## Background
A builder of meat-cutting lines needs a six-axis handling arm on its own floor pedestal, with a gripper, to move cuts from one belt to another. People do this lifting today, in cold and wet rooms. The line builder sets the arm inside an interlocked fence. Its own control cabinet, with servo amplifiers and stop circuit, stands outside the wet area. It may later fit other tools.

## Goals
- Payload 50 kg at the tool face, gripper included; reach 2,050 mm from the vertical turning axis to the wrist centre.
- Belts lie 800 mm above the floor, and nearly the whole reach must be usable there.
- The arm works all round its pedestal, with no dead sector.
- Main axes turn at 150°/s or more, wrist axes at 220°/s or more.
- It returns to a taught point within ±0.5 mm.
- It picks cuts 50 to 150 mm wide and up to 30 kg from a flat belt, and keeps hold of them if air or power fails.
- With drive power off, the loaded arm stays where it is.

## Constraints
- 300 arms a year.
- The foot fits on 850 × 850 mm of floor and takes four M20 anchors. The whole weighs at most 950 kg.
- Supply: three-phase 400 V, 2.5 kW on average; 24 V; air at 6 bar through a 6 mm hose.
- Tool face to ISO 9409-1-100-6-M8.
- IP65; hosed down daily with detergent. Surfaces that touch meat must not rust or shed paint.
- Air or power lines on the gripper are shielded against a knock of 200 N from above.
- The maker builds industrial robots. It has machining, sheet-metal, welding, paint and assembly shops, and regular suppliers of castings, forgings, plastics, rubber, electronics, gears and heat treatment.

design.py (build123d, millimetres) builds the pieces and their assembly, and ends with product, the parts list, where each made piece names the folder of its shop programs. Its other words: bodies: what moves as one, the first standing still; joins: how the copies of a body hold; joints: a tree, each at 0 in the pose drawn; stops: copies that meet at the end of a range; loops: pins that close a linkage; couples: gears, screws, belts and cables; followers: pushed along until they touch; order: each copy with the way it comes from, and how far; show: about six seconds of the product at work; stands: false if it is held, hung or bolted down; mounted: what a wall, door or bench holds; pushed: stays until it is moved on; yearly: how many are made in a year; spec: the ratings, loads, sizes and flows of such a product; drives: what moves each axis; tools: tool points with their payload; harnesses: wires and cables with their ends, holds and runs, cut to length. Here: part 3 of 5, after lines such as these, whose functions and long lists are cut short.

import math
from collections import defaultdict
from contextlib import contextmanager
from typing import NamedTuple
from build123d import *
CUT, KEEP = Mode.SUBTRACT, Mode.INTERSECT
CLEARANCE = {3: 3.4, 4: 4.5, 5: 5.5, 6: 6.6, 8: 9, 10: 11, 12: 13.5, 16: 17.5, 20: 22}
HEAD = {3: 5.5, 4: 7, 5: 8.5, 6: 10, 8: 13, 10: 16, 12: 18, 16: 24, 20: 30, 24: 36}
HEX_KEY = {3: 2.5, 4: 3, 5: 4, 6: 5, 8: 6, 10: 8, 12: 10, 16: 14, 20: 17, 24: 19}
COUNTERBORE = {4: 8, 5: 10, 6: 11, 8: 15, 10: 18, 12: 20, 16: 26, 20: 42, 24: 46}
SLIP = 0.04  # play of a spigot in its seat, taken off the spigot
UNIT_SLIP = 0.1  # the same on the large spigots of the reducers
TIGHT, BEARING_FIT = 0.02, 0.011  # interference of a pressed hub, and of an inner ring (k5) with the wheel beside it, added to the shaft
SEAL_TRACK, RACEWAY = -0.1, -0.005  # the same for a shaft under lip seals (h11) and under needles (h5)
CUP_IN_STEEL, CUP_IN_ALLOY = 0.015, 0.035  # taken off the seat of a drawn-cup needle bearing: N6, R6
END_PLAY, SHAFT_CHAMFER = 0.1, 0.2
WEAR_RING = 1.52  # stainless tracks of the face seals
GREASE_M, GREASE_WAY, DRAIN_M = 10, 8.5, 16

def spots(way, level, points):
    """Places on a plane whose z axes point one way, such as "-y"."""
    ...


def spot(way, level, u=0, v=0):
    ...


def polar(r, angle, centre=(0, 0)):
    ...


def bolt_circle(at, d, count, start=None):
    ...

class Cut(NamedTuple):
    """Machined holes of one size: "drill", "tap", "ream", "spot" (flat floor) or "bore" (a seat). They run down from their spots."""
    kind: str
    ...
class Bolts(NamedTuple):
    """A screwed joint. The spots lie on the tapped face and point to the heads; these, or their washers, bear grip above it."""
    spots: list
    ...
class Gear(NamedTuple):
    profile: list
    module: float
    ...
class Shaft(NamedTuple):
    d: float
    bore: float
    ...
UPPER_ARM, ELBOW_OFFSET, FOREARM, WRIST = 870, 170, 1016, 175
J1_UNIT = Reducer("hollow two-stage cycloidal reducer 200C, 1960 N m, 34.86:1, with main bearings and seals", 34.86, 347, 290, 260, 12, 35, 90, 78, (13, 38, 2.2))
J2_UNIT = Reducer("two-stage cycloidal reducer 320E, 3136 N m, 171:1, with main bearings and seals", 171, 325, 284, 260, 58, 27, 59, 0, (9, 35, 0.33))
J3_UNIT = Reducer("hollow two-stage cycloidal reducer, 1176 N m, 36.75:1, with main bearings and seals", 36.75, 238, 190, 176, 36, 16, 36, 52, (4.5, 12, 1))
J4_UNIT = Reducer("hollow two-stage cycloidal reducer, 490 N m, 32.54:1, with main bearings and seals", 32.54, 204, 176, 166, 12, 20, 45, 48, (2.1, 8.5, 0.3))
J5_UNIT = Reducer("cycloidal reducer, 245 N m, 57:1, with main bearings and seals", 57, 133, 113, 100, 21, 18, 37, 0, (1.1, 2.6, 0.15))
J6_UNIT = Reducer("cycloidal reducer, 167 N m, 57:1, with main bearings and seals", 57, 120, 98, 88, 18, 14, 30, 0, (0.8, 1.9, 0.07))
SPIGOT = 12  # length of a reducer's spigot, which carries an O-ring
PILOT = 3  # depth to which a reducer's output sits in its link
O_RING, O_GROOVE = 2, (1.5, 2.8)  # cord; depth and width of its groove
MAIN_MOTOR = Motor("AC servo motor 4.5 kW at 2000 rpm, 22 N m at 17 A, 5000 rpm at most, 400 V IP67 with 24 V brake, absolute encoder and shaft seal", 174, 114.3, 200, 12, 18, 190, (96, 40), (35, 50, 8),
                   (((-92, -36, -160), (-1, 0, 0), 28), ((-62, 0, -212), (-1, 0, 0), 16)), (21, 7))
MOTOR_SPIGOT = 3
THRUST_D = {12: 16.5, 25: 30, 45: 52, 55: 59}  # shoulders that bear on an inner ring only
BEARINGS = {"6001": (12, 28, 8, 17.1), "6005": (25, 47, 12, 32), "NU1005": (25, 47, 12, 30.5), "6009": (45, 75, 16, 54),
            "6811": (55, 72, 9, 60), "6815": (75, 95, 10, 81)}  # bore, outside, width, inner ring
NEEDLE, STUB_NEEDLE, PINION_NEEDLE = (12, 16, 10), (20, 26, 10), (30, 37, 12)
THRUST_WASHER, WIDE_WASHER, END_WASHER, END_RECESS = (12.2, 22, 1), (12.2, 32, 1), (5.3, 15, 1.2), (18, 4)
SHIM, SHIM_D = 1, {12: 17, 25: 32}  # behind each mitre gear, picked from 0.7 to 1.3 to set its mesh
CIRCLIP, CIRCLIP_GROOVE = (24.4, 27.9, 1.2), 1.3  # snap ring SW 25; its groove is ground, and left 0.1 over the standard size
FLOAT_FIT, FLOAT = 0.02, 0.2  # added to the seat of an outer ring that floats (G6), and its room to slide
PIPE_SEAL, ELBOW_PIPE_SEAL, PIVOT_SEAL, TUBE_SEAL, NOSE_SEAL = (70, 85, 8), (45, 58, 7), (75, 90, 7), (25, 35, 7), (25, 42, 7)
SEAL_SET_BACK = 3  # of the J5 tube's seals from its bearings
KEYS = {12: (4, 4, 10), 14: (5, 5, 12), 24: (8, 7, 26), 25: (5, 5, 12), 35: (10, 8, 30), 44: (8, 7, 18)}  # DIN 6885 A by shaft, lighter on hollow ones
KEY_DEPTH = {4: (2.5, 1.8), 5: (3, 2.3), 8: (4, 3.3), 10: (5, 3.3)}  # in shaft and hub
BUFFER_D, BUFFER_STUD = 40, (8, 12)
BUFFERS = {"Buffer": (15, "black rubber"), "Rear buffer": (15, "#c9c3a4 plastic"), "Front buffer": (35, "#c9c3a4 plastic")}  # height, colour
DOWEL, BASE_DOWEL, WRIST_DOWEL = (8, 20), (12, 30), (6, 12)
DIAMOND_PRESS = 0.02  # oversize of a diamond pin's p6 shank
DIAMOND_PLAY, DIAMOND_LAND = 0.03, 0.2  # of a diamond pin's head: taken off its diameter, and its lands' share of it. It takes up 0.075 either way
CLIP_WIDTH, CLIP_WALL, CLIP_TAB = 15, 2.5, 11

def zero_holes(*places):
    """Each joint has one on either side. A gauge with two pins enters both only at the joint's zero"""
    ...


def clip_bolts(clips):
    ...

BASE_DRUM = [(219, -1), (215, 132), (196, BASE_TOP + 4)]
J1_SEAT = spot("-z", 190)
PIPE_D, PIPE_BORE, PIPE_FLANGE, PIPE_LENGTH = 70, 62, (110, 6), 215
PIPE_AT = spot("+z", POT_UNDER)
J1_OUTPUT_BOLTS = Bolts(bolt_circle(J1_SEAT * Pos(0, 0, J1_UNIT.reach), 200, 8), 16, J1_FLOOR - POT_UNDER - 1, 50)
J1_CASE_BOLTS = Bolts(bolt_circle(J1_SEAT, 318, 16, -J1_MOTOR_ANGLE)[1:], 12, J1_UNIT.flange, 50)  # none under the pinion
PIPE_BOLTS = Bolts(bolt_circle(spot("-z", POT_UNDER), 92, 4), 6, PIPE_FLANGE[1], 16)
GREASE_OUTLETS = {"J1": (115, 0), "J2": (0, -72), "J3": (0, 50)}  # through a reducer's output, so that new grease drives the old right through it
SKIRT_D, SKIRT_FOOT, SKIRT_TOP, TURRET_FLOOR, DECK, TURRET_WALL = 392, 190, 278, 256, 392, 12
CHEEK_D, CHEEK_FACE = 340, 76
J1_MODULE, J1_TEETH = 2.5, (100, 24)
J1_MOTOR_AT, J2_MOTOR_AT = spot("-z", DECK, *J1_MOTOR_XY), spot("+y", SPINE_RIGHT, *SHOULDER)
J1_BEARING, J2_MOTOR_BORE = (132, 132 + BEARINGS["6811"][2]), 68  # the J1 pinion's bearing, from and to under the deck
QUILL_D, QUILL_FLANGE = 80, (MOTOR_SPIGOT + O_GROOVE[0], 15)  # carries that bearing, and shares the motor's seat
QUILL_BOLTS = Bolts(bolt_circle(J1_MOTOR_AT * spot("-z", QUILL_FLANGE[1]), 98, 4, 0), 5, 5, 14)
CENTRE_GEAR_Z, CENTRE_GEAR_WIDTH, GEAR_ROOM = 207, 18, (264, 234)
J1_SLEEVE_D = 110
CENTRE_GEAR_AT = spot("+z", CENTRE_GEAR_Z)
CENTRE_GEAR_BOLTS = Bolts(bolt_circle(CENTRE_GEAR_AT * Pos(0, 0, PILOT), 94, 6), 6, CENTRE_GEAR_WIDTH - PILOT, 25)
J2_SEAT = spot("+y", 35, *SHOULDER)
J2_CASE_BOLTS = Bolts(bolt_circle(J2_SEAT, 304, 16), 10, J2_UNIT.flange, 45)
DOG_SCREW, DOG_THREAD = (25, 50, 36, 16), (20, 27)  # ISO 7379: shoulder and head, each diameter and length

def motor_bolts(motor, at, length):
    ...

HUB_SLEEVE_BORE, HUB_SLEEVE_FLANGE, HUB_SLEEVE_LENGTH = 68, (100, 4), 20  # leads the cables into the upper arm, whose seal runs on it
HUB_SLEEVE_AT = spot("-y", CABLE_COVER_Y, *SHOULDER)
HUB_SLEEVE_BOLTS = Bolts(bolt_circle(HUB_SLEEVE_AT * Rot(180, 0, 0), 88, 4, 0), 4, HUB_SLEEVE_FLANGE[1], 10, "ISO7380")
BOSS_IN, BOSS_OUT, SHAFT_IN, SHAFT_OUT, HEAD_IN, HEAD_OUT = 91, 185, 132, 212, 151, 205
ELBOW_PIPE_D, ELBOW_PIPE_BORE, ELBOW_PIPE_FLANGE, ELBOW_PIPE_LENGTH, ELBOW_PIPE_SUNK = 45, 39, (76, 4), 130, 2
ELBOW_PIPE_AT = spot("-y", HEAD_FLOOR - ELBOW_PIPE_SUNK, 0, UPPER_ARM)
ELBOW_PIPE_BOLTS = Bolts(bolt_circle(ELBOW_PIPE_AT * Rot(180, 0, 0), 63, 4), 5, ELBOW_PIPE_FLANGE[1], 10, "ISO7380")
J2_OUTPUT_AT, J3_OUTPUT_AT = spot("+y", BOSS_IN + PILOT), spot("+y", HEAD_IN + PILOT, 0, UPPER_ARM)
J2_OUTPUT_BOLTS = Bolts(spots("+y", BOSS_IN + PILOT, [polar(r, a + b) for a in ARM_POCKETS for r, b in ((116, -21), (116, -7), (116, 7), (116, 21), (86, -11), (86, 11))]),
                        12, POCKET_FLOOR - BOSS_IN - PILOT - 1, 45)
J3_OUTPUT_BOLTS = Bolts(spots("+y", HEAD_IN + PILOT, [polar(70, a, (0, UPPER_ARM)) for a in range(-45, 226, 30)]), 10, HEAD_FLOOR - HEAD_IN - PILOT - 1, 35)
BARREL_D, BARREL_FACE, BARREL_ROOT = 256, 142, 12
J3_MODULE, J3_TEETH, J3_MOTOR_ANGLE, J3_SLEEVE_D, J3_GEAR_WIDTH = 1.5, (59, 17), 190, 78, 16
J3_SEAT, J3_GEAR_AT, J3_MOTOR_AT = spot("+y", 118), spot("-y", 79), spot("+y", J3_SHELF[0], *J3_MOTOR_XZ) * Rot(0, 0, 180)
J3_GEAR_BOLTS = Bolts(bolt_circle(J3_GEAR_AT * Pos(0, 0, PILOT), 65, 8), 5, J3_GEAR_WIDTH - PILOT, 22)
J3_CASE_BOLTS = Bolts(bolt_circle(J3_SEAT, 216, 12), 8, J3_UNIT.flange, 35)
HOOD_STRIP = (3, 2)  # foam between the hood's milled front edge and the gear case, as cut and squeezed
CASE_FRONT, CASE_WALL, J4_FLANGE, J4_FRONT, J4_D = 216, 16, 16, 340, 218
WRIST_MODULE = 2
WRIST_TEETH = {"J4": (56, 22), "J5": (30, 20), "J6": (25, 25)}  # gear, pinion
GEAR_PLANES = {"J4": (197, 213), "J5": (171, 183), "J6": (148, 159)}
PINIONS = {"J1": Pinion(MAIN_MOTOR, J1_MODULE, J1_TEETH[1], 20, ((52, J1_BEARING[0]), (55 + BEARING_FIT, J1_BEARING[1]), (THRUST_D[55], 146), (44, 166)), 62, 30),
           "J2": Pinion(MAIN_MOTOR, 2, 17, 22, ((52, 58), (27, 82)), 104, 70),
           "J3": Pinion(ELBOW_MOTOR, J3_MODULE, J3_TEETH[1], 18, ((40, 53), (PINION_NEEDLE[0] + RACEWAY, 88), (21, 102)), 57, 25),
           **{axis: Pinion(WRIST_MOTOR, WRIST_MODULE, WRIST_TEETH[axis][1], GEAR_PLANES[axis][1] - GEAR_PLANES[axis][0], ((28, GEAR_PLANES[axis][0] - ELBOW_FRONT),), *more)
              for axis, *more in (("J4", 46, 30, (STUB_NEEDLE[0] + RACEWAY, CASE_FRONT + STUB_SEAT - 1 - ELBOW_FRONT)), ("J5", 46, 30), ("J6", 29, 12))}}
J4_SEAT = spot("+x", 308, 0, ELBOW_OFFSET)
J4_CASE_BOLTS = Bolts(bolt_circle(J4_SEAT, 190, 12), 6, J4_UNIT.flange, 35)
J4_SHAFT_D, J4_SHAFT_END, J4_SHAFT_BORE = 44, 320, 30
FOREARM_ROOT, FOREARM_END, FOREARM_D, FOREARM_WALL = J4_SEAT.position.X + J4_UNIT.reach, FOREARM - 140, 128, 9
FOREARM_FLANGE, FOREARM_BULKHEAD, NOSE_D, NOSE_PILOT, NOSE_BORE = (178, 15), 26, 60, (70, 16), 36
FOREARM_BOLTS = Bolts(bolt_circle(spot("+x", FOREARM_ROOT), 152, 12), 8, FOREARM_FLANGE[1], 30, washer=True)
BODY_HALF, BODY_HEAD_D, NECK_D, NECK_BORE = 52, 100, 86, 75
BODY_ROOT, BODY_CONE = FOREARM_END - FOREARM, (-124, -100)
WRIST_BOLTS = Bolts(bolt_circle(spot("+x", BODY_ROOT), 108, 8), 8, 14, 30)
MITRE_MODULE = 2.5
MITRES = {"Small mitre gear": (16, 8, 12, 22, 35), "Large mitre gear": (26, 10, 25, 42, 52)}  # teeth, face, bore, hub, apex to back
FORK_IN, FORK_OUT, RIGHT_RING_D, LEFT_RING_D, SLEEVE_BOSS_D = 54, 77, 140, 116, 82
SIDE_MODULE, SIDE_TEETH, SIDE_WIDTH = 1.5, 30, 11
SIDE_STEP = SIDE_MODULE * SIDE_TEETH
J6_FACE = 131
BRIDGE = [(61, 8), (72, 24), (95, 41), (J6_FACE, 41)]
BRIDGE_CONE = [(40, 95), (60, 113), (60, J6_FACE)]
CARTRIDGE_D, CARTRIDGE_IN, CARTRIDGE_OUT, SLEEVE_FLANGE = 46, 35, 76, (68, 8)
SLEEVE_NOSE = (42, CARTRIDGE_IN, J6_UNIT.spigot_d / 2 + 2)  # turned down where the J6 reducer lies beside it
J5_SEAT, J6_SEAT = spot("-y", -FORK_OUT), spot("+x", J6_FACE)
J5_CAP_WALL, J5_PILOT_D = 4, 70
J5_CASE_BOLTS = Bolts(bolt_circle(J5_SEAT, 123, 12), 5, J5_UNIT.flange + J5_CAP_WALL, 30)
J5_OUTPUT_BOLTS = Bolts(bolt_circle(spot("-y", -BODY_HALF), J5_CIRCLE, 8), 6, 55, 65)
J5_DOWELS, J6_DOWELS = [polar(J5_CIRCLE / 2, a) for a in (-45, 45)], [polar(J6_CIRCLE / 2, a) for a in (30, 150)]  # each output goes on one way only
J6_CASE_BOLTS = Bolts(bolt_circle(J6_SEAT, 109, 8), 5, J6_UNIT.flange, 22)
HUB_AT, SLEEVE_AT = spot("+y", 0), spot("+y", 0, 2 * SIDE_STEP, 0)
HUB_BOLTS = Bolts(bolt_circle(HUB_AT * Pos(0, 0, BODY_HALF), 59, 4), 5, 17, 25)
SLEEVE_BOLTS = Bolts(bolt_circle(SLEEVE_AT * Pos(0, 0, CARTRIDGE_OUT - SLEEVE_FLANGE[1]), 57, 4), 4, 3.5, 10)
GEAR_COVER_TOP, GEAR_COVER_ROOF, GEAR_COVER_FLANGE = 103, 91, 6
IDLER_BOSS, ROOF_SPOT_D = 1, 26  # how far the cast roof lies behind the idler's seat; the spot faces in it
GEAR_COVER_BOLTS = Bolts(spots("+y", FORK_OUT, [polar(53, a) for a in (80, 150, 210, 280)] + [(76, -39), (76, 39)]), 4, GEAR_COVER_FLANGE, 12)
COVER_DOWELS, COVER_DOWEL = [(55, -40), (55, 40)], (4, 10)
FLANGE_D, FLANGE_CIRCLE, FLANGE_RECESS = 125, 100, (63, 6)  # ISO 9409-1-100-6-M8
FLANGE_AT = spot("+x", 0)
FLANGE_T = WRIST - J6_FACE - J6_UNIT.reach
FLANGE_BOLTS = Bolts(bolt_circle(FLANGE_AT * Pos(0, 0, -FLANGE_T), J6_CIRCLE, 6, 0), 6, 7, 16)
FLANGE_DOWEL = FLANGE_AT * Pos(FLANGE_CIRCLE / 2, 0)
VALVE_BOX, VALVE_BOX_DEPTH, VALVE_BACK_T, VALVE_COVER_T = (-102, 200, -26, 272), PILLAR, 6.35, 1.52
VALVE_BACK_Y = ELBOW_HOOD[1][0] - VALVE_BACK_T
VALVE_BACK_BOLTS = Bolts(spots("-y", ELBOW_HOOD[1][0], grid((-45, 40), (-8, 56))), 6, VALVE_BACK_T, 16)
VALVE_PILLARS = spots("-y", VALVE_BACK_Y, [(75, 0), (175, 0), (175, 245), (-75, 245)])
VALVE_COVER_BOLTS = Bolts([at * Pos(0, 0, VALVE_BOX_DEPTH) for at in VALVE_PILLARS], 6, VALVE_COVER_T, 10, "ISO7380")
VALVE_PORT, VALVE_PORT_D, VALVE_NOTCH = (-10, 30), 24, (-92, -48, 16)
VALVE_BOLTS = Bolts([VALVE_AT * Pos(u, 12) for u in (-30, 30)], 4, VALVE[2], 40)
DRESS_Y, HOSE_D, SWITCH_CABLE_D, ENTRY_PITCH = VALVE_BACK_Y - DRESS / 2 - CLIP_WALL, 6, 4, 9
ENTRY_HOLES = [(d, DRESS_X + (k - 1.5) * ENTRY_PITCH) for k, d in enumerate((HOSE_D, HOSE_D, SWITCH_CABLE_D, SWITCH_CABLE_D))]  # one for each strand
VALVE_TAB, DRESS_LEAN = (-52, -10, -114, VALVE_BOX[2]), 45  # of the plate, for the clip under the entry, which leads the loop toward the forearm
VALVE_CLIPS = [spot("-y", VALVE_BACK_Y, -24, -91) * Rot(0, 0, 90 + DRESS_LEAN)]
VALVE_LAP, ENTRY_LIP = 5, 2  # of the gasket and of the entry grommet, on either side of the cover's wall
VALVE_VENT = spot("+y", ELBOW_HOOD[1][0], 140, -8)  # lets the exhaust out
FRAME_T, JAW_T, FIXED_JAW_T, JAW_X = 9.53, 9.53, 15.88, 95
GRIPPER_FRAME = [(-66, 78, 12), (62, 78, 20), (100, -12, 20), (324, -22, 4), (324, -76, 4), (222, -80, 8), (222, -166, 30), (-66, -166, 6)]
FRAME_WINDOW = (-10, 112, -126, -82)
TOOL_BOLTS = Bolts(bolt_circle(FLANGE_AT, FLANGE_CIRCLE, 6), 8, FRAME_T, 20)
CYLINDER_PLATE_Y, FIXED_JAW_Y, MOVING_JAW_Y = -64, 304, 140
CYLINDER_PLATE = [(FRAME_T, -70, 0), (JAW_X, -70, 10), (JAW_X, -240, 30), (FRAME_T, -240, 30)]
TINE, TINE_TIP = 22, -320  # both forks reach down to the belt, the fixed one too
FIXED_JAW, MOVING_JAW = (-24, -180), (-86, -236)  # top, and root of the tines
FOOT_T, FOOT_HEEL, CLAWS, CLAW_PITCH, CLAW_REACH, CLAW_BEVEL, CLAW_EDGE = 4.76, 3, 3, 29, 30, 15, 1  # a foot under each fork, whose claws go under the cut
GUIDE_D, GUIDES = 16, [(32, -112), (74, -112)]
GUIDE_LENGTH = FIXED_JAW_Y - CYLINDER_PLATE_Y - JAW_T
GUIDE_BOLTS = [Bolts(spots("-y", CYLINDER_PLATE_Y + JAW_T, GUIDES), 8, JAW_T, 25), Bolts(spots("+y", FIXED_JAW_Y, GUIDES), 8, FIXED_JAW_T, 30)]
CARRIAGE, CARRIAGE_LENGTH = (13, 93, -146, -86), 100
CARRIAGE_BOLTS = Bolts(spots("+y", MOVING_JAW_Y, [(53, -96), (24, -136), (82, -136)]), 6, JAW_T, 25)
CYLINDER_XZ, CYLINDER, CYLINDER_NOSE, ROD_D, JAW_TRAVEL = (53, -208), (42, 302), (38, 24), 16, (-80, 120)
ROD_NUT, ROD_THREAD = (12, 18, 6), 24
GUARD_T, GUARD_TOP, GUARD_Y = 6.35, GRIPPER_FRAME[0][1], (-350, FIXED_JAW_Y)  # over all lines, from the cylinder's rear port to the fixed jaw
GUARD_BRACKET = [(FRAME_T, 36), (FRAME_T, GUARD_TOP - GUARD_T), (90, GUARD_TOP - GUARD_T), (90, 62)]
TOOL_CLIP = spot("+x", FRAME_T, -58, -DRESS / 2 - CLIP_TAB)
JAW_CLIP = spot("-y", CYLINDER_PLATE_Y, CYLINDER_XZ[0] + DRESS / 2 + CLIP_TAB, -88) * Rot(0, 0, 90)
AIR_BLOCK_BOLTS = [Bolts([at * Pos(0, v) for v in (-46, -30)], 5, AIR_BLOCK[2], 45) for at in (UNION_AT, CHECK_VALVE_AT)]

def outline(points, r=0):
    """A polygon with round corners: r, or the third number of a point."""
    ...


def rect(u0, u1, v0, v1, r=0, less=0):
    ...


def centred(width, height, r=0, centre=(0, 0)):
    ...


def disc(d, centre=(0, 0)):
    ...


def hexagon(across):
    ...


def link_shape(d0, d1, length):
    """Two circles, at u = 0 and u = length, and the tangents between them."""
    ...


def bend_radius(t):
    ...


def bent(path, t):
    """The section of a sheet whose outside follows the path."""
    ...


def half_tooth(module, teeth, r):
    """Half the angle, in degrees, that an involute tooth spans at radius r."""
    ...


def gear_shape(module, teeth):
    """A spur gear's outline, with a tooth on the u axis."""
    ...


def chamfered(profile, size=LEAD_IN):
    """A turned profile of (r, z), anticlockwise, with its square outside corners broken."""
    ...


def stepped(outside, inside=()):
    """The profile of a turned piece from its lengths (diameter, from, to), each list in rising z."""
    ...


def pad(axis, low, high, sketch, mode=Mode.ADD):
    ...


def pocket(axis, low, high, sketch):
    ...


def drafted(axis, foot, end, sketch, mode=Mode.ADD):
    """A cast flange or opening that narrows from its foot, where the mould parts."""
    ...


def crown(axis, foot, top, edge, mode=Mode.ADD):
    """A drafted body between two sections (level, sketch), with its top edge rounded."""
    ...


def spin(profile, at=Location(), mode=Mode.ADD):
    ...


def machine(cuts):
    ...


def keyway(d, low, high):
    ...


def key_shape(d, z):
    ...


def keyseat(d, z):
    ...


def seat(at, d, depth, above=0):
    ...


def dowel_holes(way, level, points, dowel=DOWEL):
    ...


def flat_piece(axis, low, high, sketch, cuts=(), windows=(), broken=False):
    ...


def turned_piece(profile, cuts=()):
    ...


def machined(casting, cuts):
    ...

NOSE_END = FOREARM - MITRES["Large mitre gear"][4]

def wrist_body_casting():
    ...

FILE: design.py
WRIST_BODY_CUTS = (seat(spot("-x", BODY_ROOT), NOSE_PILOT[0], NOSE_PILOT[1] + 3) + seat(spot("-y", -BODY_HALF), J5_PILOT_D, 30)
                   + seat(spot("+y", BODY_HALF), CARTRIDGE_D, BODY_HALF - CARTRIDGE_IN + 2) + WRIST_BOLTS.holes() + J5_OUTPUT_BOLTS.taps() + HUB_BOLTS.taps()
                   + dowel_holes("-y", -BODY_HALF, J5_DOWELS, WRIST_DOWEL))
BODY_GREASE = Cut("tap", [spot("+z", BODY_HEAD_D / 2)], GREASE_M, 21)  # the wrist's outlet
WRIST_BODY_JIG = [BODY_GREASE] + zero_holes(spot("-z", -BODY_HEAD_D / 2, 0, -40))


def make_wrist_body():
    return machined(wrist_body_casting(), WRIST_BODY_CUTS + WRIST_BODY_JIG)


def tilt_housing_casting():
    front = J6_FACE
    with BuildPart() as housing:
        pad("y", FORK_IN, FORK_OUT, link_shape(LEFT_RING_D, SLEEVE_BOSS_D - 1, 2 * SIDE_STEP))
        pad("y", -FORK_OUT, -FORK_IN, link_shape(RIGHT_RING_D, SLEEVE_BOSS_D - 1, 2 * SIDE_STEP))
        pad("y", -FORK_IN - 1, FORK_IN + 1, outline(BRIDGE + [(x, -z) for x, z in BRIDGE[::-1]]))
        spin([(0, BRIDGE_CONE[0][1]), *BRIDGE_CONE[:2], (BRIDGE_CONE[2][0], front), (0, front)], spot("+x", 0))
        pocket("y", -26, FORK_OUT, disc(CARTRIDGE_D - 6, (2 * SIDE_STEP, 0)))
        pocket("y", -26, CARTRIDGE_IN, disc(CARTRIDGE_D + 1, (2 * SIDE_STEP, 0)))
        pocket("x", 2 * SIDE_STEP + 4, front, disc(50))
        pocket("x", J6_FACE - SPIGOT, front, disc(J6_UNIT.spigot_d - 6))
        pocket("y", -FORK_OUT, -FORK_IN, disc(J5_UNIT.spigot_d - 6))
        pocket("y", FORK_IN, FORK_OUT, disc(PIVOT_SEAL[1] - 6))
    return housing.part


TILT_GREASE = spots("-y", -FORK_OUT, [(2 * SIDE_STEP, 0)])
TILT_HOUSING_CUTS = (seat(J5_SEAT, J5_UNIT.spigot_d, FORK_OUT - FORK_IN + 0.5) + seat(J6_SEAT, J6_UNIT.spigot_d, J6_UNIT.back + 1)
                     + seat(spot("+y", FORK_OUT), *BEARINGS["6815"][1:3]) + seat(spot("+y", FORK_OUT - BEARINGS["6815"][2]), PIVOT_SEAL[1], 13.5)
                     + seat(SLEEVE_AT, SLEEVE_FLANGE[0] + 1, FORK_OUT - CARTRIDGE_OUT + SLEEVE_FLANGE[1], FORK_OUT)
                     + seat(SLEEVE_AT, CARTRIDGE_D, CARTRIDGE_OUT - SLEEVE_FLANGE[1] - CARTRIDGE_IN + 1, CARTRIDGE_OUT - SLEEVE_FLANGE[1])
                     + J5_CASE_BOLTS.taps() + J6_CASE_BOLTS.taps() + SLEEVE_BOLTS.taps() + GEAR_COVER_BOLTS.taps() + dowel_holes("+y", FORK_OUT, COVER_DOWELS, COVER_DOWEL)
                     + [Cut("drill", TILT_GREASE, GREASE_WAY, FORK_OUT - 24), Cut("tap", TILT_GREASE, GREASE_M, 14)])
TILT_HOUSING_JIG = zero_holes(spot("-z", -RIGHT_RING_D / 2, 0, -62), spot("-y", -FORK_OUT, 115, 0))


def make_tilt_housing():
    return machined(tilt_housing_casting(), TILT_HOUSING_CUTS + TILT_HOUSING_JIG)


def gear_cover_casting():
    with BuildPart() as cover:
        drafted("y", FORK_OUT, FORK_OUT + GEAR_COVER_FLANGE, link_shape(LEFT_RING_D, SLEEVE_BOSS_D - 1, 2 * SIDE_STEP))
        crown("y", (FORK_OUT + 1, link_shape(84, 65, 2 * SIDE_STEP)), (GEAR_COVER_TOP, link_shape(68, 60, 2 * SIDE_STEP)), 10)
        crown("y", (FORK_OUT - 4, link_shape(56, 54, 2 * SIDE_STEP)), (GEAR_COVER_ROOF + IDLER_BOSS, link_shape(54, 52, 2 * SIDE_STEP)), 2, CUT)
        pad("y", GEAR_COVER_ROOF - 2, GEAR_COVER_ROOF + IDLER_BOSS, disc(THRUST_WASHER[1], (SIDE_STEP, 0)))
    return cover.part


GEAR_COVER_CUTS = (seat(spot("-y", FORK_OUT), 86, 1.5) + GEAR_COVER_BOLTS.holes() + dowel_holes("-y", FORK_OUT, COVER_DOWELS, (COVER_DOWEL[0], 13))
                   + [Cut("spot", spots("-y", GEAR_COVER_ROOF - 2, [(SIDE_STEP, 0)]), ROOF_SPOT_D, 2)]
                   + [Cut("spot", spots("-y", GEAR_COVER_ROOF, [(0, 0), (2 * SIDE_STEP, 0)]), ROOF_SPOT_D, 3), Cut("ream", spots("-y", GEAR_COVER_ROOF, [(SIDE_STEP, 0)]), 10, GEAR_COVER_TOP - GEAR_COVER_ROOF + 0.2)])


def make_gear_cover():
    return machined(gear_cover_casting(), GEAR_COVER_CUTS)


J5_CAP_AT = J5_SEAT * Pos(0, 0, J5_UNIT.flange)
J5_CAP_DEPTH = J5_UNIT.reach - J5_UNIT.flange + 2
J5_CAP = chamfered([(J5_UNIT.flange_d / 2, 0), (J5_UNIT.flange_d / 2, J5_CAP_WALL), (56, J5_CAP_WALL), (56, J5_CAP_DEPTH), (52, J5_CAP_DEPTH + J5_CAP_WALL),
                    (0, J5_CAP_DEPTH + J5_CAP_WALL), (0, J5_CAP_DEPTH), (52, J5_CAP_DEPTH), (52, 0)])
J5_CAP_CUTS = J5_CASE_BOLTS.seen_from(J5_SEAT)._replace(grip=J5_CAP_WALL).holes()


def make_j5_cap():
    return turned_piece(J5_CAP, J5_CAP_CUTS)


TOOL_FLANGE = stepped([(FLANGE_D, -FLANGE_T - PILOT, 0)], [(J6_UNIT.output_d, -FLANGE_T - PILOT, -FLANGE_T), (40, -FLANGE_T, -FLANGE_RECESS[1]), (FLANGE_RECESS[0], -FLANGE_RECESS[1], 0)])
TOOL_FLANGE_CUTS = (FLANGE_BOLTS.seen_from(FLANGE_AT).holes(FLANGE_T - FLANGE_BOLTS.grip) + [Cut("tap", TOOL_BOLTS.seen_from(FLANGE_AT).spots, 8, FLANGE_T + PILOT + 3)]
                    + dowel_holes("+z", 0, [(FLANGE_CIRCLE / 2, 0)]) + [Cut("ream", spots("+z", 0, J6_DOWELS), WRIST_DOWEL[0], FLANGE_T + 1)])


def make_tool_flange():
    return turned_piece(TOOL_FLANGE, TOOL_FLANGE_CUTS)


# ---- Valve box
VALVE_BACK_TAPS = [Cut("tap", VALVE_PILLARS, 6, 9), Cut("tap", [VALVE_VENT], GREASE_M, 10)] + VALVE_BOLTS.taps() + clip_bolts(VALVE_CLIPS).taps()


def valve_plate_shape():
    return (rect(*VALVE_BOX, 3, -VALVE_LAP) + rect(*VALVE_TAB, 3) - disc(VALVE_PORT_D, VALVE_PORT)).face()


def make_valve_plate():
    return flat_piece("y", VALVE_BACK_Y, VALVE_BACK_Y + VALVE_BACK_T, valve_plate_shape(), VALVE_BACK_BOLTS.holes() + VALVE_BACK_TAPS, broken=True)


VALVE_COVER_RIM, VALVE_COVER_TOP = VALVE_BACK_Y - HOOD_STRIP[1], VALVE_BACK_Y - VALVE_BOX_DEPTH - VALVE_COVER_T
VALVE_SECTION = [(VALVE_COVER_RIM, VALVE_BOX[2]), (VALVE_COVER_TOP, VALVE_BOX[2]), (VALVE_COVER_TOP, VALVE_BOX[3]), (VALVE_COVER_RIM, VALVE_BOX[3])]
VALVE_SPAN = (VALVE_BOX[0] + VALVE_COVER_T, VALVE_BOX[1] - VALVE_COVER_T)
ENTRY = (VALVE_NOTCH[0] - ENTRY_LIP, VALVE_NOTCH[1] + ENTRY_LIP, VALVE_BOX[2] - VALVE_LAP, VALVE_BOX[2] + VALVE_COVER_T + VALVE_LAP)


def make_valve_cover():
    with BuildPart() as cover:
        pad("x", *VALVE_SPAN, bent(VALVE_SECTION, VALVE_COVER_T))
        pocket("z", *ENTRY[2:], rect(*VALVE_NOTCH[:2], VALVE_COVER_RIM - VALVE_NOTCH[2], VALVE_COVER_RIM))
        machine(VALVE_COVER_BOLTS.holes())
    return cover.part


def make_valve_cover_end():
    corner = bend_radius(VALVE_COVER_T) + VALVE_COVER_T
    return flat_piece("x", 0, VALVE_COVER_T, outline([(*p, r) for p, r in zip(VALVE_SECTION, (0, corner, corner, 0))]))


def make_valve_gasket():
    windows = [rect(*VALVE_BOX, 1, VALVE_COVER_T + VALVE_LAP), rect(*ENTRY)]
    return flat_piece("y", VALVE_BACK_Y - HOOD_STRIP[0], VALVE_BACK_Y, rect(*VALVE_BOX, 3, -VALVE_LAP), windows=windows)


def make_entry_grommet():
    """The notch in the cover squeezes it onto the plate and round each hose and cable."""
    top, wall = VALVE_COVER_RIM - VALVE_NOTCH[2], VALVE_BOX[2]
    with BuildPart() as grommet:
        pad("z", *ENTRY[2:], rect(VALVE_NOTCH[0] - 0.3, VALVE_NOTCH[1] + 0.3, top - 1, VALVE_BACK_Y))
        for lip in ((ENTRY[2], wall), (wall + VALVE_COVER_T, ENTRY[3])):
            pad("z", *lip, rect(*ENTRY[:2], top - ENTRY_LIP, VALVE_BACK_Y))
        for d, x in ENTRY_HOLES:
            pocket("z", *ENTRY[2:], disc(d - 0.3, (x, DRESS_Y)))
    return grommet.part


# ---- Gripper: a welded stainless frame with a fixed jaw, and a jaw that an air cylinder slides along two rods
FRAME_JIG = [cut for bolts in (*AIR_BLOCK_BOLTS, clip_bolts([TOOL_CLIP])) for cut in bolts.taps()] + [Cut("ream", [FLANGE_DOWEL * Pos(0, 0, FRAME_T)], DOWEL[0], FRAME_T + 1)]
GRIPPER_SPIGOT = stepped([(FLANGE_RECESS[0] - SLIP, 1 - FLANGE_RECESS[1], 0), (49.8, 0, FRAME_T - 3)], [(36, 1 - FLANGE_RECESS[1], FRAME_T - 3)])


def gripper_frame_shape():
    return (outline(GRIPPER_FRAME) - [rect(*FRAME_WINDOW, 8), disc(50)]).face()


def make_gripper_frame():
    return flat_piece("x", 0, FRAME_T, gripper_frame_shape(), TOOL_BOLTS.holes() + FRAME_JIG, broken=True)


def make_gripper_spigot():
    return turned_piece(GRIPPER_SPIGOT)


CYLINDER_PLATE_CUTS = GUIDE_BOLTS[0].holes() + clip_bolts([JAW_CLIP]).taps()


def make_cylinder_plate():
    return flat_piece("y", CYLINDER_PLATE_Y, CYLINDER_PLATE_Y + JAW_T, outline(CYLINDER_PLATE), CYLINDER_PLATE_CUTS, [disc(CYLINDER_NOSE[0] + 0.4, CYLINDER_XZ)])


def jaw_shape(x0, top, root):
    x1, tip = JAW_X, TINE_TIP
    return outline([(x0, top, 0), (x0, tip, 0), (x0 + TINE - 8, tip, 0), (x0 + TINE, root, 12), (x1 - TINE, root, 12), (x1 - TINE + 8, tip, 0), (x1, tip, 0), (x1, top, 8)])


def make_fixed_jaw():
    return flat_piece("y", FIXED_JAW_Y, FIXED_JAW_Y + FIXED_JAW_T, jaw_shape(FRAME_T, *FIXED_JAW), GUIDE_BOLTS[1].holes())


MOVING_JAW_CUTS = CARRIAGE_BOLTS.holes() + [Cut("tap", [spot("-y", MOVING_JAW_Y, *CYLINDER_XZ)], ROD_NUT[0], JAW_T + 4)]


def make_moving_jaw():
    return flat_piece("y", MOVING_JAW_Y, MOVING_JAW_Y + JAW_T, jaw_shape(CARRIAGE[0], *MOVING_JAW), MOVING_JAW_CUTS, [disc(GUIDE_D + 2, at) for at in GUIDES])


FOOT_HALF = CLAWS * CLAW_PITCH / 2


def jaw_foot_shape():
    """The fork's face lies at v = 0. The claws stand off centre, so that those of the other foot pass between them."""
    middles = [FOOT_HALF - (k + 0.25) * CLAW_PITCH for k in range(CLAWS)]
    claws = [p for u in middles for p in ((u + CLAW_PITCH / 4, FOOT_HEEL, 0), (u + 3, CLAW_REACH, 2), (u - 3, CLAW_REACH, 2), (u - CLAW_PITCH / 4, FOOT_HEEL, 0))]
    return outline([(-FOOT_HALF, FOOT_HEEL, 0), (-FOOT_HALF, -JAW_T, 0), (FOOT_HALF, -JAW_T, 0), *claws])


def make_jaw_foot():
    edge = (CLAW_REACH, CLAW_EDGE)
    with BuildPart() as foot:
        pad("z", 0, FOOT_T, jaw_foot_shape())
        pocket("x", -FOOT_HALF, FOOT_HALF, outline([edge, (CLAW_REACH, 2 * FOOT_T), polar(CLAW_REACH, 180 - CLAW_BEVEL, edge)]))
    return foot.part


GUIDE_ROD = chamfered([(0, 0), (GUIDE_D / 2 - 0.05, 0), (GUIDE_D / 2 - 0.05, GUIDE_LENGTH), (0, GUIDE_LENGTH)], 0.4)
GUIDE_ROD_CUTS = [Cut("tap", [spot("-z", 0), spot("+z", GUIDE_LENGTH)], 8, 18)]


def make_guide_rod():
    return turned_piece(GUIDE_ROD, GUIDE_ROD_CUTS)


CARRIAGE_CUTS = [Cut("ream", spots("+y", MOVING_JAW_Y, GUIDES), GUIDE_D, CARRIAGE_LENGTH + 1)] + CARRIAGE_BOLTS.taps()


def make_carriage():
    return flat_piece("y", MOVING_JAW_Y - CARRIAGE_LENGTH, MOVING_JAW_Y, rect(*CARRIAGE), CARRIAGE_CUTS)


def make_hose_guard():
    return flat_piece("z", GUARD_TOP - GUARD_T, GUARD_TOP, rect(FRAME_T, JAW_X, *GUARD_Y, 8), broken=True)


def make_guard_bracket():
    return flat_piece("y", -GUARD_T / 2, GUARD_T / 2, outline(GUARD_BRACKET))


# ---- Gears and shafts
# The teeth run at up to 13 m/s. They are cut with stock on their flanks; hardened, and with their bores ground, the wheels go out to a gear grinder,
# who finishes the spur teeth from the bores to ISO 1328 grade 5 and laps the mitres in pairs. The mitres are straight
PINION_START = MOTOR_SPIGOT + 2
RUN_OUT, RUN_OUT_D = 4, {35: 44, 24: 33, 14: 20}  # undercut at the floor of a pinion's socket, for the slotting tool and the grinding wheel


def pinion_profile(pinion):
    d, length, m = pinion.motor.shaft
    high, tip_d = pinion.face[1], pinion.module * (pinion.teeth + 2)
    steps = [*pinion.shank, (tip_d, high), *filter(None, [pinion.stub])]
    outside, tip = [(size, start, end) for (size, end), (_, start) in zip(steps, [(0, PINION_START), *steps])], steps[-1][1]
    recess = [(COUNTERBORE[m] + 3, pinion.screw_seat, tip)] if pinion.screw_seat < tip else []
    return stepped(outside, [(d, PINION_START, length), (CLEARANCE[m], length, pinion.screw_seat), *recess])


def motor_key_middle(motor):
    return PINION_START + 2 + KEYS[motor.shaft[0]][2] / 2


def pinion_gear(pinion):
    d, floor, _ = pinion.motor.shaft
    return Gear(pinion_profile(pinion), pinion.module, pinion.teeth, pinion.face, (d, PINION_START, floor - RUN_OUT / 2), undercut=(RUN_OUT_D[d], floor - RUN_OUT, floor))


def centre_gear(module, teeth, width, sleeve_d, bore, bolts):
    return Gear(stepped([(module * (teeth + 2), 0, width)], [(sleeve_d, 0, PILOT), (bore, PILOT, width)]), module, teeth, (0, width), cuts=bolts.holes())


def hub_gear(axis, bore, hub_d, length, recess=0):
    width = GEAR_PLANES[axis][1] - GEAR_PLANES[axis][0]
    teeth = WRIST_TEETH[axis][0]
    outside = [(WRIST_MODULE * (teeth + 2), 0, width), (hub_d, width, length - 1), (THRUST_D[bore], length - 1, length)]
    inside = [(END_RECESS[0], 0, recess)] * bool(recess) + [(bore, recess, length)]
    return Gear(stepped(outside, inside), WRIST_MODULE, teeth, (0, width), (bore, recess, length))


def j4_gear_steps():
    """Its lengths outside and inside."""
    start, end = GEAR_PLANES["J4"]
    teeth, journal, (_, seat_d, seat_width, _) = WRIST_TEETH["J4"][0], BEARINGS["6009"][0], BEARINGS["6005"]
    shoulder, length, seal = CASE_FRONT - start, J4_SHAFT_END - start, seat_width + SEAL_SET_BACK
    borne = shoulder + BEARINGS["6009"][2] + 1
    outside = [(WRIST_MODULE * (teeth + 2), 0, end - start), (THRUST_D[journal], end - start, shoulder), (journal + BEARING_FIT, shoulder, borne), (J4_SHAFT_D + 1.5 * TIGHT, borne, length)]
    inside = [(seat_d, 0, seat_width), (seat_d - 7, seat_width, seal), (TUBE_SEAL[1], seal, seal + TUBE_SEAL[2]), (J4_SHAFT_BORE, seal + TUBE_SEAL[2], length)]
    return outside, inside


SIDE_TIP_D = SIDE_MODULE * (SIDE_TEETH + 2)
J4_KEY_Z = J4_SHAFT_END - GEAR_PLANES["J4"][0] - 12
GEARS = {**{f"{axis} pinion": pinion_gear(pinion) for axis, pinion in PINIONS.items()},
         "Centre gear": centre_gear(J1_MODULE, J1_TEETH[0], CENTRE_GEAR_WIDTH, J1_SLEEVE_D, J1_UNIT.bore, CENTRE_GEAR_BOLTS.seen_from(CENTRE_GEAR_AT)),
         "Elbow centre gear": centre_gear(J3_MODULE, J3_TEETH[0], J3_GEAR_WIDTH, J3_SLEEVE_D, J3_UNIT.bore, J3_GEAR_BOLTS.seen_from(J3_GEAR_AT)),
         "J4 gear": Gear(stepped(*j4_gear_steps()), WRIST_MODULE, WRIST_TEETH["J4"][0], j4_gear_steps()[0][0][1:]),
         "J5 gear": hub_gear("J5", 25, 44, GEAR_PLANES["J4"][0] - GEAR_PLANES["J5"][0]),
         "J6 gear": hub_gear("J6", 12, 28, GEAR_PLANES["J5"][0] - GEAR_PLANES["J6"][0] - THRUST_WASHER[2] - END_PLAY, END_RECESS[1]),
         "Side gear": Gear(stepped([(THRUST_D[12], 0, 2), (SIDE_TIP_D, 2, 2 + SIDE_WIDTH)], [(12, 0, 2 + SIDE_WIDTH)]), SIDE_MODULE, SIDE_TEETH, (2, 2 + SIDE_WIDTH), (12, 0, 2 + SIDE_WIDTH)),
         "Idler gear": Gear(stepped([(SIDE_TIP_D, 0, NEEDLE[2])], [(NEEDLE[1] - CUP_IN_STEEL, 0, NEEDLE[2])]), SIDE_MODULE, SIDE_TEETH, (0, NEEDLE[2]))}

def make_gear(name):
    gear = GEARS[name]
    with BuildPart() as wheel:
        spin(gear.profile)
        pocket("z", *gear.face, disc(gear.module * (gear.teeth + 4)) - gear_shape(gear.module, gear.teeth))
        if gear.undercut:
            pocket("z", *gear.undercut[1:], disc(gear.undercut[0]))
        if gear.keyway:
            keyway(*gear.keyway)
        if name == "J4 gear":
            keyseat(J4_SHAFT_D, J4_KEY_Z)
        machine(gear.cuts)
    return wheel.part


def cone_point(teeth, back, height):
    """(r, z) of a mitre gear, apex at the origin: back from the large end along the pitch cone, and height over it as at the large end."""
    cone = MITRE_MODULE * teeth / math.sqrt(2)
    scale_down = (1 - back / cone) / math.sqrt(2)
    return (cone + height) * scale_down, (height - cone) * scale_down


def mitre_profile(name):
    teeth, face, bore, hub_d, back = MITRES[name]
    heel, toe = cone_point(teeth, 0, -2 * MITRE_MODULE), cone_point(teeth, face, -1.6 * MITRE_MODULE)
    return chamfered([(hub_d / 2, SHIM - back), (hub_d / 2, heel[1]), heel, cone_point(teeth, 0, MITRE_MODULE),
                      cone_point(teeth, face, MITRE_MODULE), toe, (bore / 2, toe[1]), (bore / 2, SHIM - back)])


def mitre_flank(teeth):
    """Root, middle and top of one flank of the tooth gap that lies on the x axis, at the large end: an involute on the back cone."""
    virtual = teeth * math.sqrt(2)
    pitch_r, points = MITRE_MODULE * virtual / 2, []
    for height in (-1.2, -0.1, 1.2):
        r = pitch_r + height * MITRE_MODULE
        up, across = polar(r, 180 / virtual - half_tooth(MITRE_MODULE, virtual, r))
        x, z = cone_point(teeth, 0, up - pitch_r)
        points.append(Vector(x, across, z))
    return points


def make_mitre_gear(name):
    teeth, _, bore, _, back = MITRES[name]
    sections = []
    for size in (0.6, 1.1):
        left = [p * size for p in mitre_flank(teeth)]
        right = [Vector(p.X, -p.Y, p.Z) for p in left]
        sections.append(Wire([Edge.make_three_point_arc(*left), Edge.make_line(left[2], right[2]), Edge.make_three_point_arc(*right[::-1]), Edge.make_line(right[0], left[0])]))
    gap = Solid.make_loft(sections, ruled=True)
    with BuildPart() as wheel:
        spin(mitre_profile(name))
        add([Rot(0, 0, 360 * (k + 0.5) / teeth) * gap for k in range(teeth)], mode=CUT)
        keyway(bore, -back, 0)
    return wheel.part


SMALL_BACK, SMALL_TOE, LARGE_TOE = MITRES["Small mitre gear"][4], 17, 29  # from the apex to a mitre's back, and to its shaft's end
TUBE_LENGTH = FOREARM - SMALL_BACK - THRUST_WASHER[2] - GEAR_PLANES["J5"][0]
INNER_SUNK = END_RECESS[1] - END_PLAY
INNER_LENGTH = FOREARM - SMALL_TOE - GEAR_PLANES["J6"][0] - INNER_SUNK
CROSS_LENGTH = CARTRIDGE_OUT + 2 + SIDE_WIDTH + END_PLAY - SMALL_TOE
CIRCLIP_Z = NOSE_END - BEARINGS["6005"][2] - GEAR_PLANES["J5"][0]
SHAFTS = {"J5 drive tube": Shaft(25, 15.4, TUBE_LENGTH, (12, TUBE_LENGTH - 8.5), ((BEARING_FIT, 39), (SEAL_TRACK, CIRCLIP_Z - 3), (BEARING_FIT, TUBE_LENGTH)), groove=CIRCLIP_Z - CIRCLIP_GROOVE),
          "J6 drive shaft": Shaft(12, 0, INNER_LENGTH, (11, INNER_LENGTH - 9), ((BEARING_FIT, 18), (RACEWAY, INNER_LENGTH - 17), (TIGHT, INNER_LENGTH)), "-z"),
          "Cross shaft": Shaft(12, 0, CROSS_LENGTH, (9, CROSS_LENGTH - 7), ((BEARING_FIT, 27), (SEAL_TRACK, 50), (BEARING_FIT, CROSS_LENGTH)), "+z"),
          "J5 input shaft": Shaft(25, 0, 48, (11, 36), ((TIGHT, 48),)), "J6 input shaft": Shaft(12, 0, 36, (9, 27), ((TIGHT, 36),))}


def end_screw(shaft):
    return Bolts([spot(shaft.screwed, shaft.length if shaft.screwed == "+z" else 0)], 5, END_WASHER[2], 10, "ISO7380")


def shaft_cuts(shaft):
    if shaft.bore:
        return [Cut("ream", [spot("-z", 0), spot("+z", shaft.length)], NEEDLE[1] - CUP_IN_STEEL, NEEDLE[2])]
    return end_screw(shaft).taps() if shaft.screwed else []


def shaft_profile(shaft):
    (r0, z0), *steps, (r1, z1) = [((shaft.d + more) / 2, z) for (more, end), (_, start) in zip(shaft.fits, [(0, 0), *shaft.fits]) for z in (start, end)]
    return [(r0 - SHAFT_CHAMFER, z0), (r0, z0 + 1), *steps, (r1, z1 - 1), (r1 - SHAFT_CHAMFER, z1)]


def make_shaft(name):
    shaft = SHAFTS[name]
    with BuildPart() as bar:
        spin([(shaft.bore / 2, 0), *shaft_profile(shaft), (shaft.bore / 2, shaft.length)])
        for z in shaft.keys:
            keyseat(shaft.d, z)
        if shaft.groove:
            pocket("z", shaft.groove, shaft.groove + CIRCLIP_GROOVE, disc(CIRCLIP[1]) - disc(CIRCLIP[0]))
        machine(shaft_cuts(shaft))
    return bar.part


SPACER = (CARTRIDGE_IN + BEARINGS["6001"][2], CARTRIDGE_OUT - BEARINGS["6001"][2])  # between the inner rings of a cross shaft


def cartridge_profile(flange_d, flange_from, nose=()):
    """The bearing at the mitre gear locates the shaft, and the other one floats."""
    seat_d, floor = BEARINGS["6001"][1], SPACER[1] - FLOAT
    spigot = [nose, (CARTRIDGE_D - SLIP, nose[2], flange_from)] if nose else [(CARTRIDGE_D - SLIP, CARTRIDGE_IN, flange_from)]
    return stepped([*spigot, (flange_d, flange_from, CARTRIDGE_OUT)], [(seat_d, CARTRIDGE_IN, SPACER[0]), (seat_d - 4, SPACER[0], floor), (seat_d + FLOAT_FIT, floor, CARTRIDGE_OUT)])


def cable_pipe(d, bore, flange, length, bolts):
    return stepped([(flange[0], -flange[1], 0), (d - SLIP, 0, length)], [(bore, -flange[1], length)]), bolts.holes()


QUILL_SEAT = (BEARINGS["6811"][1] + FLOAT_FIT, J1_BEARING[0] - 8, J1_BEARING[1] + 2)  # the bearing slides out with the motor
QUILL_STEPS = ([(MAIN_MOTOR.spigot_d - SLIP, *QUILL_FLANGE), (QUILL_D, QUILL_FLANGE[1], QUILL_SEAT[2])], [(BEARINGS["6811"][1] + 2.5, QUILL_FLANGE[0], QUILL_SEAT[1]), QUILL_SEAT])
IDLER_JOURNAL, BUSH_LENGTH = NEEDLE[2] + THRUST_WASHER[2] + 2 * END_PLAY, 20
IDLER_SHANK_D = 10 + 1.5 * TIGHT  # s6, which stays tight in the warm aluminium cover
TURNED = {"Pivot hub": (cartridge_profile(BEARINGS["6815"][0] + BEARING_FIT, BODY_HALF), HUB_BOLTS.seen_from(HUB_AT).holes(CARTRIDGE_OUT - BODY_HALF - HUB_BOLTS.grip)),
          "Bearing sleeve": (cartridge_profile(SLEEVE_FLANGE[0], CARTRIDGE_OUT - SLEEVE_FLANGE[1], SLEEVE_NOSE), SLEEVE_BOLTS.seen_from(SLEEVE_AT).holes(SLEEVE_FLANGE[1] - SLEEVE_BOLTS.grip)),
          "Bearing spacer": (stepped([(THRUST_D[12], *SPACER)], [(SHAFTS["Cross shaft"].d + 0.2, *SPACER)]), []),
          "Idler pin": (stepped([(20, -2.5, 0), (NEEDLE[0] + RACEWAY, 0, IDLER_JOURNAL), (IDLER_SHANK_D, IDLER_JOURNAL, IDLER_JOURNAL + GEAR_COVER_TOP - GEAR_COVER_ROOF)]), []),
          "Pinion quill": (stepped(*QUILL_STEPS), QUILL_BOLTS.seen_from(J1_MOTOR_AT).holes(QUILL_FLANGE[1] - QUILL_FLANGE[0] - QUILL_BOLTS.grip)),
          "Cable pipe": cable_pipe(PIPE_D, PIPE_BORE, PIPE_FLANGE, PIPE_LENGTH, PIPE_BOLTS.seen_from(PIPE_AT)),
          "Elbow pipe": cable_pipe(ELBOW_PIPE_D, ELBOW_PIPE_BORE, ELBOW_PIPE_FLANGE, ELBOW_PIPE_LENGTH, ELBOW_PIPE_BOLTS.seen_from(ELBOW_PIPE_AT)),
          "Hub sleeve": cable_pipe(PIVOT_SEAL[0], HUB_SLEEVE_BORE, HUB_SLEEVE_FLANGE, HUB_SLEEVE_LENGTH, HUB_SLEEVE_BOLTS.seen_from(HUB_SLEEVE_AT)),
          # Halfway along the tube it lifts the J6 shaft's whirling speed from 2,300 to 9,000 rpm; the shaft runs at up to 3,400.
          # The tube is packed with grease, and is open at both ends to the grease rooms.
          "Steady bush": (stepped([(SHAFTS["J5 drive tube"].bore - 0.1, 0, BUSH_LENGTH)], [(SHAFTS["J6 drive shaft"].d + 0.12, 0, BUSH_LENGTH)]), [])}


def make_turned(name):
    return turned_piece(*TURNED[name])


# ---- Bought units
RUNNING, COLLAR = 0.1, 5
UNITS = {"J1": J1_UNIT, "J2": J2_UNIT, "J3": J3_UNIT, "J4": J4_UNIT, "J5": J5_UNIT, "J6": J6_UNIT}
UNIT_INPUTS = {"J1": (J1_SLEEVE_D - SLIP, -20, 40), "J2": (58, -17, 7), "J3": (J3_SLEEVE_D - SLIP, -42, 10), "J4": (64, -12, 12), "J5": (40, -25, 1), "J6": (28, -6, 13)}  # diameter, from, to
UNIT_CASE_BOLTS = {"J1": J1_CASE_BOLTS.seen_from(J1_SEAT), "J2": J2_CASE_BOLTS.seen_from(J2_SEAT), "J3": J3_CASE_BOLTS.seen_from(J3_SEAT),
                   "J4": J4_CASE_BOLTS.seen_from(J4_SEAT), "J5": J5_CASE_BOLTS.seen_from(J5_SEAT), "J6": J6_CASE_BOLTS.seen_from(J6_SEAT)}
UNIT_OUTPUT_BOLTS = {"J1": J1_OUTPUT_BOLTS.seen_from(J1_SEAT), "J2": J2_OUTPUT_BOLTS.seen_from(J2_OUTPUT_AT * Pos(0, 0, -J2_UNIT.reach)),
                     "J3": J3_OUTPUT_BOLTS.seen_from(J3_OUTPUT_AT * Pos(0, 0, -J3_UNIT.reach)), "J4": FOREARM_BOLTS.seen_from(spot("+x", FOREARM_ROOT - J4_UNIT.reach)),
                     "J6": FLANGE_BOLTS.seen_from(spot("+x", J6_FACE - WRIST))}
UNIT_GEAR_BOLTS = {"J1": CENTRE_GEAR_BOLTS.seen_from(J1_SEAT), "J3": J3_GEAR_BOLTS.seen_from(J3_SEAT)}
UNIT_SHAFTS = {"J4": J4_SHAFT_D, "J5": 25, "J6": 12}


def carrier_d(unit):
    return min(unit.output_d - UNIT_SLIP, unit.spigot_d - (22 if unit.back > 25 else 12))


def make_reducer_case(axis):
    unit, (depth, width) = UNITS[axis], O_GROOVE
    spigot, groove = unit.spigot_d - UNIT_SLIP, (-(SPIGOT + width) / 2, -(SPIGOT - width) / 2)
    rear = [(unit.spigot_d - 10, -unit.back, -SPIGOT), (spigot, -SPIGOT, 0)] if unit.back > 25 else [(spigot, -unit.back, 0)]
    with BuildPart() as case:
        spin(stepped([*rear, (unit.flange_d, 0, unit.flange)], [(carrier_d(unit) + RUNNING, -unit.back, unit.flange)]))
        pocket("z", *groove, disc(unit.flange_d) - disc(unit.spigot_d - 2 * depth))
        machine(UNIT_CASE_BOLTS[axis].holes())
    return case.part


def make_reducer_output(axis):
    unit, (input_d, _, input_end) = UNITS[axis], UNIT_INPUTS[axis]
    with BuildPart() as output:
        pad("z", -unit.back, unit.reach, disc(carrier_d(unit)))
        pad("z", unit.flange + 0.5, unit.reach, disc(unit.output_d - UNIT_SLIP))
        if axis == "J5":
            face = BODY_HALF - FORK_OUT
            pad("z", face, 0, disc(carrier_d(unit)))
            pad("z", face - PILOT, face, disc(J5_PILOT_D - SLIP) - disc(48))
            machine(J5_OUTPUT_BOLTS.seen_from(J5_SEAT).holes(8) + dowel_holes("-z", face, J5_DOWELS, WRIST_DOWEL))
        else:
            machine(UNIT_OUTPUT_BOLTS[axis].taps())
        pocket("z", -100, input_end + (14 if axis == "J2" else 0.5), disc(input_d + RUNNING))
        pocket("z", input_end - COLLAR - RUNNING, input_end + RUNNING, disc(input_d + COLLAR + RUNNING))
        if axis == "J6":
            pocket("z", -unit.back, 4 - unit.back, disc(46))
            machine(dowel_holes("+z", unit.reach, J6_DOWELS, WRIST_DOWEL))
        if axis in GREASE_OUTLETS:
            u, v = GREASE_OUTLETS[axis]
            pocket("z", -unit.back, unit.reach, disc(GREASE_WAY, (u, -v)))
        if unit.bore:
            pocket("z", 0, unit.reach, disc(unit.bore))
    return output.part


def make_reducer_input(axis):
    d, low, high = UNIT_INPUTS[axis]
    with BuildPart() as sleeve:
        pad("z", low, high, disc(d))
        pad("z", high - COLLAR, high, disc(d + COLLAR))
        if axis in UNIT_GEAR_BOLTS:
            pocket("z", low, high, disc(UNITS[axis].bore))
            machine(UNIT_GEAR_BOLTS[axis].taps())
        elif axis in UNIT_SHAFTS:
            pocket("z", low, high, disc(UNIT_SHAFTS[axis]))
            keyway(UNIT_SHAFTS[axis], low, high)
        else:
            pocket("z", low, high, gear_shape(PINIONS[axis].module * 1.008, PINIONS[axis].teeth))
            pocket("z", low, high, disc(PINIONS[axis].module * (PINIONS[axis].teeth - 1.5)))
    return sleeve.part


def rotor_profile(motor, gap=0):
    d, length, _ = motor.shaft
    core = (35 - motor.length - gap, -30 + gap)
    journal = d - 0.02 + (RUNNING if gap else 0)
    return stepped([(journal, 10 - motor.length - gap, core[0]), (round(0.5 * motor.square) + 2 * gap, *core), (journal, core[1], length)])


def rotor_thread(motor):
    return [Cut("tap", [Pos(0, 0, motor.shaft[1])], motor.shaft[2], 2.5 * motor.shaft[2])]


def make_stator(motor):
    with BuildPart() as stator:
        pad("z", -motor.length, 0, centred(motor.square, motor.square, motor.m))
        for at in bolt_circle(Location(), motor.circle, 4):
            corner = at.position * (1 + (40 - 1.6 * motor.m) / motor.circle * math.sqrt(2))
            pocket("z", -motor.length, -motor.flange, centred(42, 42, motor.m / 2, (corner.X, corner.Y)))
        pad("z", 0, MOTOR_SPIGOT, disc(motor.spigot_d - SLIP))
        crown("z", (-motor.length, disc(motor.cap[0])), (-motor.length - motor.cap[1], disc(motor.cap[0] - 4)), 6)
        for mouth, out, size in motor.sockets:
            extrude(Plane(mouth, z_dir=out) * centred(size, size, 2), 20, dir=-Vector(out))
        spin(rotor_profile(motor, 0.5), mode=CUT)
        machine(motor_bolts(motor, Location(), 0).holes())
    return stator.part


def make_rotor(motor):
    d = motor.shaft[0]
    with BuildPart() as rotor:
        spin(rotor_profile(motor))
        pad("x", 0, d / 2 - KEY_DEPTH[KEYS[d][0]][0] + KEYS[d][1], key_shape(d, motor_key_middle(motor)))
        machine(rotor_thread(motor))
    return rotor.part


def make_key(d):
    return flat_piece("x", 0, KEYS[d][1], key_shape(d, 0))


def make_ring(bore, outside, width):
    return flat_piece("z", 0, width, disc(outside), windows=[disc(bore)] if bore else [])


def make_bearing_ring(size, ring):
    bore, outside, width, inner = BEARINGS[size]
    return make_ring(bore, inner, width) if ring == "inner" else make_ring(inner + RUNNING, outside, width)


def make_shim(d):
    return make_ring(d + RUNNING, SHIM_D[d], SHIM)


def make_circlip(bore, outside, thickness, gap):
    return flat_piece("z", 0, thickness, disc(outside), windows=[disc(bore), rect(0, outside, -gap / 2, gap / 2)])


def make_dowel(d, length):
    return turned_piece(stepped([(d, 0, length)]))


def make_diamond_pin(d, length):
    """A round shank, and a head that is relieved along x and bears on two lands."""
    half_land = DIAMOND_LAND * d / 2
    flank = math.sqrt((d - DIAMOND_PLAY) ** 2 / 4 - half_land ** 2)
    waist = half_land + flank * math.tan(math.radians(30))
    with BuildPart() as pin:
        spin(stepped([(d + DIAMOND_PRESS, 0, length / 2), (d - DIAMOND_PLAY, length / 2, length)]))
        for turn in (0, 180):
            pocket("z", length / 2, length, Rot(0, 0, turn) * outline([(half_land, flank), (waist, 0), (half_land, -flank), (d, -d), (d, d)]))
    return pin.part


def make_needle_bearing(bore, outside, width):
    return make_ring(bore + 0.03, outside, width)  # F8 under the needles


def make_grommet():
    return turned_piece(stepped([(VALVE_PORT_D + 2, -VALVE_BACK_T - 2, -VALVE_BACK_T), (VALVE_PORT_D, -VALVE_BACK_T, 0), (VALVE_PORT_D + 4, 0, 2)], [(VALVE_PORT_D - 6, -VALVE_BACK_T - 2, 2)]))


def make_o_ring(bore):
    with BuildPart() as ring:
        Torus((bore + O_RING) / 2, O_RING / 2)
    return ring.part


def make_lip_seal(bore, outside, width):
    r, rim = bore / 2, outside / 2
    return turned_piece([(rim, 0), (rim, width), (r + 1, width), (r - 0.3, 2), (r + 1, 1), (r + 2, 1), (r + 2.5, width - 2), (rim - 2, width - 2), (rim - 2, 0)])


# Bore, outside, and the gap that it fills from its back to the wear ring
FACE_SEALS = {axis: (bore, outside, round(gap - WEAR_RING, 1)) for axis, bore, outside, gap in (
    ("J1", J1_UNIT.flange_d, 388, SKIRT_FOOT - BASE_DRUM[2][1]), ("J2", J2_UNIT.output_d, 338, BOSS_IN - CHEEK_FACE),
    ("J3", J3_UNIT.output_d, 252, HEAD_IN - BARREL_FACE), ("J4", J4_UNIT.output_d, 221, FOREARM_ROOT - PILOT - J4_FRONT))}


def make_face_seal(bore, outside, width):
    """It is stretched onto its seat. Its back lies at z = 0, and its lip presses on the face at z = width."""
    r, rim = 0.978 * bore / 2, outside / 2
    return turned_piece([(rim, 0), (rim, width - 1), (rim - 3, width + 0.8), (rim - 6, width - 3), (r, width - 3), (r, 0)])


def make_screw(standard, m, length):
    with BuildPart() as screw:
        shank = [(0, -length), (m / 2 - 0.6, -length), (m / 2, 0.6 - length), (m / 2, 0)]
        if standard == "ISO4017":
            spin([*shank, (0, 0)])
            pad("z", 0, 0.625 * m, hexagon(1.5 * m))
        else:
            button = standard == "ISO7380"
            top = 0.55 * m if button else m
            head = [(0.95 * m, 0), (0.95 * m, 0.08 * m), (0.75 * m, 0.36 * m), (0.42 * m, top)] if button else [(HEAD[m] / 2, 0), (HEAD[m] / 2, 0.9 * m), (HEAD[m] / 2 - 0.1 * m, m)]
            spin([*shank, *head, (0, top)])
            pocket("z", 0.45 * top, top, hexagon(m - 2 if button else HEX_KEY[m]))
    return screw.part


def make_plug(m):
    with BuildPart() as plug:
        spin(stepped([(m, -11, -1)]))
        pocket("z", -5, 0, hexagon(m / 2))
    return plug.part


def make_breather():
    with BuildPart() as breather:
        spin(stepped([(GREASE_M, -6, 0)]))
        pad("z", 0, 5, hexagon(13))
        pocket("z", -6, 4, disc(5))
    return breather.part


def make_shoulder_screw():
    (d, length, head_d, head), (m, stud) = DOG_SCREW, DOG_THREAD
    with BuildPart() as screw:
        spin(stepped([(m, -stud, 0), (d - SLIP, 0, length), (head_d, length, length + head)]))
        pocket("z", length + head / 2, length + head, hexagon(12))
    return screw.part


def make_buffer(name):
    d, height, (m, stud) = BUFFER_D, BUFFERS[name][0], BUFFER_STUD
    return turned_piece([(0, -stud), (m / 2, -stud), (m / 2, 0), (d / 2, 0), (d / 2 - 1, height, 4), (0, height)])


def clip_eye(d):
    return Pos(0, d / 2 + CLIP_TAB, d / 2 + CLIP_WALL)


def make_clip(d):
    eye = tuple(clip_eye(d).position)[1:]
    with BuildPart() as clip:
        pad("x", -CLIP_WIDTH / 2, CLIP_WIDTH / 2, disc(d + 2 * CLIP_WALL - 0.2, eye))
        pad("z", 0, CLIP_WALL, rect(-CLIP_WIDTH / 2, CLIP_WIDTH / 2, -7, eye[0] - 1))
        pocket("x", -CLIP_WIDTH, CLIP_WIDTH, disc(d, eye))
        pocket("z", 0, CLIP_WALL, disc(CLEARANCE[6]))
    return clip.part


def make_pillar(m, across, length, stud):
    with BuildPart() as pillar:
        pad("z", 0, length, hexagon(across))
        pad("z", -stud, 0, disc(m))
        pocket("z", length - 2 * m, length, disc(m))
    return pillar.part
